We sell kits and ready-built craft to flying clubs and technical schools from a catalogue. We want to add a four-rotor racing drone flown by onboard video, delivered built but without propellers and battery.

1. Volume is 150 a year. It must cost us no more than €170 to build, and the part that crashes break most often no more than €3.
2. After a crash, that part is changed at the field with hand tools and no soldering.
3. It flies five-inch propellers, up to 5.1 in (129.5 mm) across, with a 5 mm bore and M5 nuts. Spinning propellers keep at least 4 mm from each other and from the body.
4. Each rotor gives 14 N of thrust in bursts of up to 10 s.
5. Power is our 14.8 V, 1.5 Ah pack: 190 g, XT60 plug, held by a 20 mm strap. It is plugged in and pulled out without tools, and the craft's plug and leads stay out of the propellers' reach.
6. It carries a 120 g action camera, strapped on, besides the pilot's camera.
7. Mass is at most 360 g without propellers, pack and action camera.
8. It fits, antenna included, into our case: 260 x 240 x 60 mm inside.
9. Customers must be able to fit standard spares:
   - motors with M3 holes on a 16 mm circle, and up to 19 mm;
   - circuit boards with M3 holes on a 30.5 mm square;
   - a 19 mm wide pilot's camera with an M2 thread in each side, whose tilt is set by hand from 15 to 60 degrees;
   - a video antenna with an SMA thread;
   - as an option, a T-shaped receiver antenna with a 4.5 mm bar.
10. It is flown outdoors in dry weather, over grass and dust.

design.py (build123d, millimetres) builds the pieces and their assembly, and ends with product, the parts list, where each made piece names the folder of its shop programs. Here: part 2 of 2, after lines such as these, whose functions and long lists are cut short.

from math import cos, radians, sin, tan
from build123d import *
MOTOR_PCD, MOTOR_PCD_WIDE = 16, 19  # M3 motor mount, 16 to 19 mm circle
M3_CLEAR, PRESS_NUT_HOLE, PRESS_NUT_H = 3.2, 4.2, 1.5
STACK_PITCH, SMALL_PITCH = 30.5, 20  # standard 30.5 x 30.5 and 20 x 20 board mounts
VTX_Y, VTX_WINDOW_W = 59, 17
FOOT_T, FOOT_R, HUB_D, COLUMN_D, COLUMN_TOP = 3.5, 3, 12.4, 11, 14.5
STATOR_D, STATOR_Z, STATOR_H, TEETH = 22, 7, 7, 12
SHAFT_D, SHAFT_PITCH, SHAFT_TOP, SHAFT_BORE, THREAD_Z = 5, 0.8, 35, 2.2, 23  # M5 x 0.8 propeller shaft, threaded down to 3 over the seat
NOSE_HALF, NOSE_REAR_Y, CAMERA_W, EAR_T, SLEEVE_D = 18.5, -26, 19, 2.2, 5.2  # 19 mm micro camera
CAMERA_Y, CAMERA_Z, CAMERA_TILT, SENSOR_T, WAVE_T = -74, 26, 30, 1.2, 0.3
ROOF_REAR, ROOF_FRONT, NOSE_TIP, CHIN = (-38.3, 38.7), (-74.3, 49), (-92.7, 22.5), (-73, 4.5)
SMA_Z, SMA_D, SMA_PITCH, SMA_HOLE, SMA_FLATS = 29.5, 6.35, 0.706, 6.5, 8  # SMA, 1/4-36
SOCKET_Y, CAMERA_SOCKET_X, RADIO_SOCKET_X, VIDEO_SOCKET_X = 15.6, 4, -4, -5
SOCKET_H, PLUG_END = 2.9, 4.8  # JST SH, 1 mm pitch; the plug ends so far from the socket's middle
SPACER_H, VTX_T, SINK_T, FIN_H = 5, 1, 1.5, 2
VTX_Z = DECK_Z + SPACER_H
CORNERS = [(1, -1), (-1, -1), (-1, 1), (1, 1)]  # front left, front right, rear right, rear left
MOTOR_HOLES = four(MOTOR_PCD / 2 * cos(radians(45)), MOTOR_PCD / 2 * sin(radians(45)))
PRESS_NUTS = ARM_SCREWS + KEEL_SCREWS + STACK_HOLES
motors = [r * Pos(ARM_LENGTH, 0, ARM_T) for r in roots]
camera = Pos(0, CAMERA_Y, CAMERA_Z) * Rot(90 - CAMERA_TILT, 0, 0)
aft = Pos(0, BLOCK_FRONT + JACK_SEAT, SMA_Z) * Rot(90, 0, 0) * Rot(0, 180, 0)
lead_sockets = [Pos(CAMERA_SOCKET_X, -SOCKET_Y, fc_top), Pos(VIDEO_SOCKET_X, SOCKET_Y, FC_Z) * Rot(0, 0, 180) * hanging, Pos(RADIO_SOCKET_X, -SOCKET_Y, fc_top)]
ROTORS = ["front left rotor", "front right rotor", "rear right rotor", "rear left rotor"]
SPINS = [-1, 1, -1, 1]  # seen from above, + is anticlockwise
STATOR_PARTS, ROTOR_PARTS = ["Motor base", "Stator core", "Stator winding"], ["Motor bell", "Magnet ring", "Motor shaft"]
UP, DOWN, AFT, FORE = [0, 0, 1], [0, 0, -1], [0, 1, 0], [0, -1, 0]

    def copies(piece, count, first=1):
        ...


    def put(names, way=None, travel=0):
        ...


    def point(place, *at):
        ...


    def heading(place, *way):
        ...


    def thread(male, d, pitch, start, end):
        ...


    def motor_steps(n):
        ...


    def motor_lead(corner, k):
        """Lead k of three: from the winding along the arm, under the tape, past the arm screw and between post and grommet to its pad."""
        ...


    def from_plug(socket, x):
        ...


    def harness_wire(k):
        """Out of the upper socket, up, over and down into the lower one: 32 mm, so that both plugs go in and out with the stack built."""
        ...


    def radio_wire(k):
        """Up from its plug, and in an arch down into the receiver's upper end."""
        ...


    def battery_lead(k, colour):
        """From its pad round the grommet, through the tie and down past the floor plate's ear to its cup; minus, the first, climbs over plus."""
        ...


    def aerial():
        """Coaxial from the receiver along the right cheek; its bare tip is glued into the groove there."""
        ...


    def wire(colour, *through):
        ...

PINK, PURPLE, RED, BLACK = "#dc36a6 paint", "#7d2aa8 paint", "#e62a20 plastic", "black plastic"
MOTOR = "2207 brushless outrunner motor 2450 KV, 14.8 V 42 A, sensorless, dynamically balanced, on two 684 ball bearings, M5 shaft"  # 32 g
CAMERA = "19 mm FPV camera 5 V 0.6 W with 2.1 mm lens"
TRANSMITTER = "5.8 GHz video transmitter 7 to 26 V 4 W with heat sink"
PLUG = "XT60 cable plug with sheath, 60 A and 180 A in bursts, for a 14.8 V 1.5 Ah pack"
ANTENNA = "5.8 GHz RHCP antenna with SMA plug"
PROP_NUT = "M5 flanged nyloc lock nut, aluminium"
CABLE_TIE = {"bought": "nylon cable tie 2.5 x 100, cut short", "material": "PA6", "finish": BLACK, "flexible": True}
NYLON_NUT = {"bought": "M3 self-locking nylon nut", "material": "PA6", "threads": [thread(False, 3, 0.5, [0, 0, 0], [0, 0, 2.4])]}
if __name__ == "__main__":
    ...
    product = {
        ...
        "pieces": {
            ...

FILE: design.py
            "Speed controller": {"folder": "speed_controller", "material": "FR4", "finish": "#15202c plastic"},
            "Flight controller": {"folder": "flight_controller", "material": "FR4", "finish": "#16476e plastic"},
            "Motor base": {"bought": MOTOR, "material": "aluminium 7075-T6", "finish": PINK, "grams": 4.5, "threads": [thread(False, 3, 0.5, [x, y, 0], [x, y, FOOT_T]) for x, y in MOTOR_HOLES]},
            "Stator core": {"bought": MOTOR, "material": "electrical steel M270-35A", "finish": "#39423c paint", "grams": 8},
            "Stator winding": {"bought": MOTOR, "material": "copper", "finish": "copper", "grams": 6},
            "Motor bell": {"bought": MOTOR, "material": "aluminium 7075-T6", "finish": PINK, "grams": 4.3},
            "Magnet ring": {"bought": MOTOR, "material": "mild steel S235", "finish": "chrome", "grams": 7.2},
            "Motor shaft": {"bought": MOTOR, "finish": "stainless steel", "grams": 2, "threads": [thread(True, SHAFT_D, SHAFT_PITCH, [0, 0, SHAFT_TOP], [0, 0, THREAD_Z])]},
            "Motor screw with thread lock": {"bought": "ISO7380 M3x8", "finish": "stainless steel"},
            # With no propeller fitted, each nut is parked at the shaft's tip, where its insert holds it.
            "Propeller nut": {"bought": PROP_NUT, "material": "aluminium 6061-T6", "finish": PURPLE, "grams": 0.6, "threads": [thread(False, SHAFT_D, SHAFT_PITCH, [0, 0, 0], [0, 0, 4.8])]},
            "Nut insert": {"bought": PROP_NUT, "material": "PA6", "finish": "white plastic"},
            "Press nut": {"bought": "M3 knurled broaching nut for laminate, 4.2 mm hole", "material": "stainless steel 303", "finish": "stainless steel",
                          "threads": [thread(False, 3, 0.5, [0, 0, PRESS_NUT_H], [0, 0, -PRESS_NUT_H])]},
            # The frame and stack screws go in with medium thread lock.
            "Arm screw": {"bought": "ISO4762 M3x10", "finish": "blackened steel"},
            "Keel screw": {"bought": "ISO4762 M3x12", "finish": "blackened steel"},
            "Post screw": {"bought": "ISO4762 M3x14", "finish": "blackened steel"},
            "Tail post screw": {"bought": "ISO4762 M3x10", "finish": "blackened steel"},
            "Top screw": {"bought": "ISO7380 M3x8", "finish": "blackened steel"},
            "Stack screw": {"bought": "ISO7380 M3x22", "finish": "blackened steel"},
            "Stack nut": {**NYLON_NUT, "finish": "#d8d4e2 plastic"},
            "Grommet": {"bought": "M3 soft-mount grommet for a 4 mm hole", "material": "silicone", "finish": "#2f5fd8 plastic"},
            "Harness socket": {"bought": "JST SH 8-pole socket with plug, 1 A", "material": "PA6", "finish": "white plastic", "grams": 0.3},
            "Lead socket": {"bought": "JST SH 4-pole socket with plug, 1 A", "material": "PA6", "finish": "white plastic", "grams": 0.2},
            "Capacitor": {"bought": "low-ESR electrolytic capacitor 470 uF 25 V, 8 x 11.5", "finish": BLACK, "grams": 1},
            "Battery plug": {"bought": PLUG, "material": "PA6", "finish": BLACK},
            "Plug pin": {"bought": PLUG, "material": "brass C360", "finish": "gold", "grams": 1.2},
            "Cable tie": CABLE_TIE,
            "Plug tie": CABLE_TIE,
            "Receiver": {"bought": "2.4 GHz radio receiver 5 V 0.3 W with a coaxial wire antenna", "finish": BLACK, "grams": 1},
            "Receiver pad": {"bought": "double-sided foam tape 16 x 9 x 1", "material": "foam", "finish": "black rubber"},
            "Transmitter board": {"bought": TRANSMITTER, "finish": "#8d8a70 plastic", "grams": 4},
            "Transmitter sink": {"bought": TRANSMITTER, "material": "aluminium 6061-T6", "finish": "#19191b paint", "grams": 4.5},
            "Transmitter spacer": {"bought": "nylon spacer 3.2 x 6.6 x 5", "material": "PA6", "finish": "#d8d4e2 plastic"},
            "Transmitter screw": {"bought": "ISO4762 M3x14", "material": "aluminium 7075-T6", "finish": PURPLE},
            "Transmitter nut": {**NYLON_NUT, "finish": BLACK},
            "Camera case": {"bought": CAMERA, "material": "ABS", "finish": BLACK, "grams": 6,
                            "threads": [thread(False, 2, 0.4, [side * CAMERA_W / 2, 0, 0], [side * (CAMERA_W / 2 - 4), 0, 0]) for side in (1, -1)]},
            "Camera lens": {"bought": CAMERA, "material": "glass", "finish": "#1c2a2c plastic"},
            "Camera board": {"bought": CAMERA, "finish": "#8d8a70 plastic", "grams": 1.5},
            "Camera washer": {"bought": "M2 crinkle spring washer 2.2 x 4.6, 0.5 high when free, about 60 N at 0.3", "material": "stainless spring steel 301", "finish": "blackened steel"},  # drawn flat
            "Camera screw": {"bought": "ISO4762 M2x6", "finish": "blackened steel"},
            "Antenna jack": {"bought": "SMA bulkhead jack with pigtail", "material": "brass C360", "finish": "gold", "grams": 2.5,
                             "threads": [thread(True, SMA_D, SMA_PITCH, [0, 0, 11], [0, 0, 1])]},
            "Jack nut": {"bought": "SMA nut 1/4-36", "material": "brass C360", "finish": "gold", "threads": [thread(False, SMA_D, SMA_PITCH, [0, 0, 0], [0, 0, 1.8])]},
            "Antenna plug": {"bought": ANTENNA, "material": "brass C360", "finish": "gold", "grams": 2, "threads": [thread(False, SMA_D, SMA_PITCH, [0, 0, 0], [0, 0, 5.5])]},
            "Antenna": {"bought": ANTENNA, "material": "ABS", "finish": BLACK, "grams": 4},
            "Lead sleeve": {"bought": "heat-shrink sleeve 5 mm", "material": "LDPE", "finish": RED, "flexible": True},
            "Tape wrap": {"bought": "PVC insulating tape", "material": "PVC", "finish": "black rubber", "flexible": True},
        },
        "bodies": {
            "frame": ["Floor plate-1"],
            **{name: [f"{piece}-{n}" for piece in ROTOR_PARTS + ["Propeller nut", "Nut insert"]] for n, name in enumerate(ROTORS, 1)},
            "camera": ["Camera case-1", "Camera lens-1", "Camera board-1", *copies("Camera washer", 2), *copies("Camera screw", 2)],
        },
        "joins": [
            *[[name, "Floor plate-1", "press"] for name in copies("Press nut", len(PRESS_NUTS))],
            *[join for n in (1, 2, 3, 4) for join in ([f"Nut insert-{n}", f"Propeller nut-{n}", "crimp"], [f"Tape wrap-{n}", f"Arm-{n}", "glue"])],  # the tape's own adhesive
            *[[name, "Speed controller-1", "solder"] for name in ("Harness socket-1", "Capacitor-1")],
            *[[name, "Flight controller-1", "solder"] for name in ("Harness socket-2", *copies("Lead socket", 3))],
            ["Receiver pad-1", "Nose-1", "glue"], ["Receiver-1", "Receiver pad-1", "glue"], ["Cable tie-1", "Post-4", "tie"],
            ["Plug tie-1", "Floor plate-1", "tie"], ["Plug tie-1", "Battery plug-1", "tie"],
        ],
        "joints": [
            *[{"name": name, "type": "hinge", "on": "frame", "moves": name, "at": point(m, 0, 0, STATOR_Z), "axis": UP} for name, m in zip(ROTORS, motors)],
            {"name": "camera tilt", "type": "hinge", "on": "frame", "moves": "camera", "at": [0, CAMERA_Y, CAMERA_Z], "axis": [-1, 0, 0],
             "holds_by": ["Camera washer-1", "Nose-1"]},  # it has no stop: it is set between 15 and 60 degrees, and its lead keeps it from turning round
        ],
        # 2450 KV is 3.9 mN m an ampere: 14 A lasting, 42 A at peak; 30,000 rpm under a propeller
        "drives": [{"joint": name, "by": [f"Stator core-{n}", f"Magnet ring-{n}"], "rated": 0.055, "peak": 0.16, "speed": 180000} for n, name in enumerate(ROTORS, 1)],
        "tools": [{"on": "Nose-1", "at": [0, (ROOF_REAR[0] + ROOF_FRONT[0]) / 2, (ROOF_REAR[1] + ROOF_FRONT[1]) / 2], "payload_kg": 0.12}],
        "balances": True,
        # Rails: VBAT, 14.8 V from the 4S pack through the XT60 and two 12 AWG leads, 60 A lasting and 170 A for 10 s, feeds the four bridges and, through the harness, the flight controller
        #   and the transmitter (0.3 A); 9 V 0.1 A (gate drivers) and from it 3.3 V 0.05 A on the speed controller; 5 V 2 A (camera, receiver) and 3.3 V 0.6 A on the flight controller.
        # Motors 1 to 4: channels 1 to 4 of the speed controller, six 1.6 milliohm MOSFETs and three 20 AWG leads each; back-EMF tells the rotor's place, and the bridge brakes.
        # Harness, 8 wires: VBAT, two grounds, four motor commands, current signal. Gyro and barometer sit on the flight controller.
        # Camera: 5 V, ground, video, menu. Transmitter: VBAT, ground, video, control; coaxial pigtail to the jack. Receiver: 5 V, ground, two serial lines; coaxial aerial.
        # There is no switch, fuse or stop button: the radio disarms the motors, and pulling the XT60 cuts them.
        # Settings: the motors stop within 1 s of losing the radio link, and after plugging in they wait for link, low throttle and the arming switch going from off to on.
        "cables": [
            *[motor_lead(corner, k) for corner in CORNERS for k in range(3)],
            battery_lead(0, "black"), battery_lead(1, "red"),
            *[wire(colour, *harness_wire(k)) for k, colour in enumerate(["red", "black", "black"] + 5 * ["grey"])],
            *[wire(colour, from_plug(lead_sockets[0], k - 1.5), ["frame", [CAMERA_SOCKET_X + k - 1.5, -30, 32.5], FORE], ["frame", [k - 1.5, -46, 19], FORE],  # slack for the tilt
                   ["camera", point(camera, k - 1.5, 4, -11), heading(camera, 0, 0, 1)]) for k, colour in enumerate(["red", "black", "yellow", "green"])],
            *[wire(colour, from_plug(lead_sockets[1], k - 1.5), ["frame", [k - 1.5, VTX_Y - 15, VTX_Z - SOCKET_H / 2], AFT]) for k, colour in enumerate(["red", "black", "yellow", "green"])],
            *[wire(colour, *radio_wire(k)) for k, colour in enumerate(["red", "black", "yellow", "white"])],
            aerial(),
            {"d": 1.4, "finish": "black rubber", "through": [["frame", point(aft, 0, 0, -6), FORE], ["frame", [0, VTX_Y - 3, SMA_Z], FORE], ["frame", [0, VTX_Y - 10, VTX_Z + VTX_T + SINK_T + FIN_H + 1], DOWN]]},
        ],
        "order": [
            put(["Floor plate-1"]), put(copies("Press nut", len(PRESS_NUTS)), UP, 5), put(["Arm-1", "Arm-3"], DOWN, 8), put(["Arm-2", "Arm-4"], DOWN, 8), put(copies("Arm screw", 4), DOWN, 12),
            put(["Keel plate-1"], DOWN, 6), put(copies("Keel screw", 4), DOWN, 14),
            put(copies("Post", 6), UP, 5), put(copies("Post screw", 4) + copies("Tail post screw", 2), DOWN, 18),
            *[step for n in (1, 2, 3, 4) for step in motor_steps(n)],
            {"group": "speed controller", "steps": [put(["Speed controller-1"]), put(["Harness socket-1", "Capacitor-1"], UP, 5), put(copies("Grommet", 4), UP, 8)]},
            {"group": "flight controller", "steps": [put(["Flight controller-1"]), put(["Lead socket-1", "Lead socket-3"], UP, 5), put(["Harness socket-2", "Lead socket-2"], DOWN, 5),
                                                     put(copies("Grommet", 4, 5), DOWN, 8)]},
            put(copies("Stack screw", 4), DOWN, 25), put(["@speed controller"], UP, 28), put(["@flight controller"], UP, 20), put(copies("Stack nut", 4), UP, 12),
            put(copies("Transmitter screw", 4), DOWN, 18), put(copies("Transmitter spacer", 4), UP, 14), put(["Transmitter board-1", "Transmitter sink-1"], UP, 24),
            put(copies("Transmitter nut", 4), UP, 8), put(["Battery plug-1", *copies("Plug pin", 2)], [1, 0, 0], 10), {"put": ["Cable tie-1", "Plug tie-1"], "in_place": "tied"}, put(["Tail clip-1"], UP, 28),
            {"group": "tail", "steps": [put(["Tail block-1"]), put(["Antenna jack-1"], FORE, 14), put(["Jack nut-1"], AFT, 12)]}, put(["@tail"], UP, 24),
            {"group": "nose", "steps": [put(["Nose-1"]), put(["Receiver pad-1"], [1, 0, 0], 5), put(["Receiver-1"], [1, 0, 0], 5), put(["Camera case-1", "Camera lens-1", "Camera board-1"], FORE, 35),
                                        *[put([f"{piece}-{n}"], [side, 0, 0], 14) for n, side in ((1, 1), (2, -1)) for piece in ("Camera washer", "Camera screw")]]}, put(["@nose"], UP, 36),
            put(["Top plate-1"], UP, 16), put(copies("Top screw", 6), UP, 12),
            {"put": copies("Tape wrap", 4), "in_place": "wound"}, put(["Antenna plug-1", "Antenna-1"], AFT, 10),
            *[put([f"Propeller nut-{n}", f"Nut insert-{n}"], UP, 9) for n in (1, 2, 3, 4)],
        ],
        "show": [
            {"move": {"camera tilt": 60 - CAMERA_TILT}, "seconds": 0.8}, {"move": {"camera tilt": 0}, "seconds": 0.7},
            {"move": {name: 360 * spin for name, spin in zip(ROTORS, SPINS)}, "seconds": 1.5},
            {"move": {name: 2160 * spin for name, spin in zip(ROTORS, SPINS)}, "seconds": 3, "steady": True},
        ],
        "spec": {"grams": 325, "volts": 14.8,  # the mass is an estimate, without propellers and battery
                 "mates": [["Motor shaft-1", "M5"], ["Motor base-1", f"PCD {MOTOR_PCD}"], ["Floor plate-1", f"holes {STACK_PITCH}"]],
                 "loads": [{"on": f"Motor shaft-{n}", "newtons": 14, "way": UP} for n in (1, 2, 3, 4)]},  # full thrust
    }
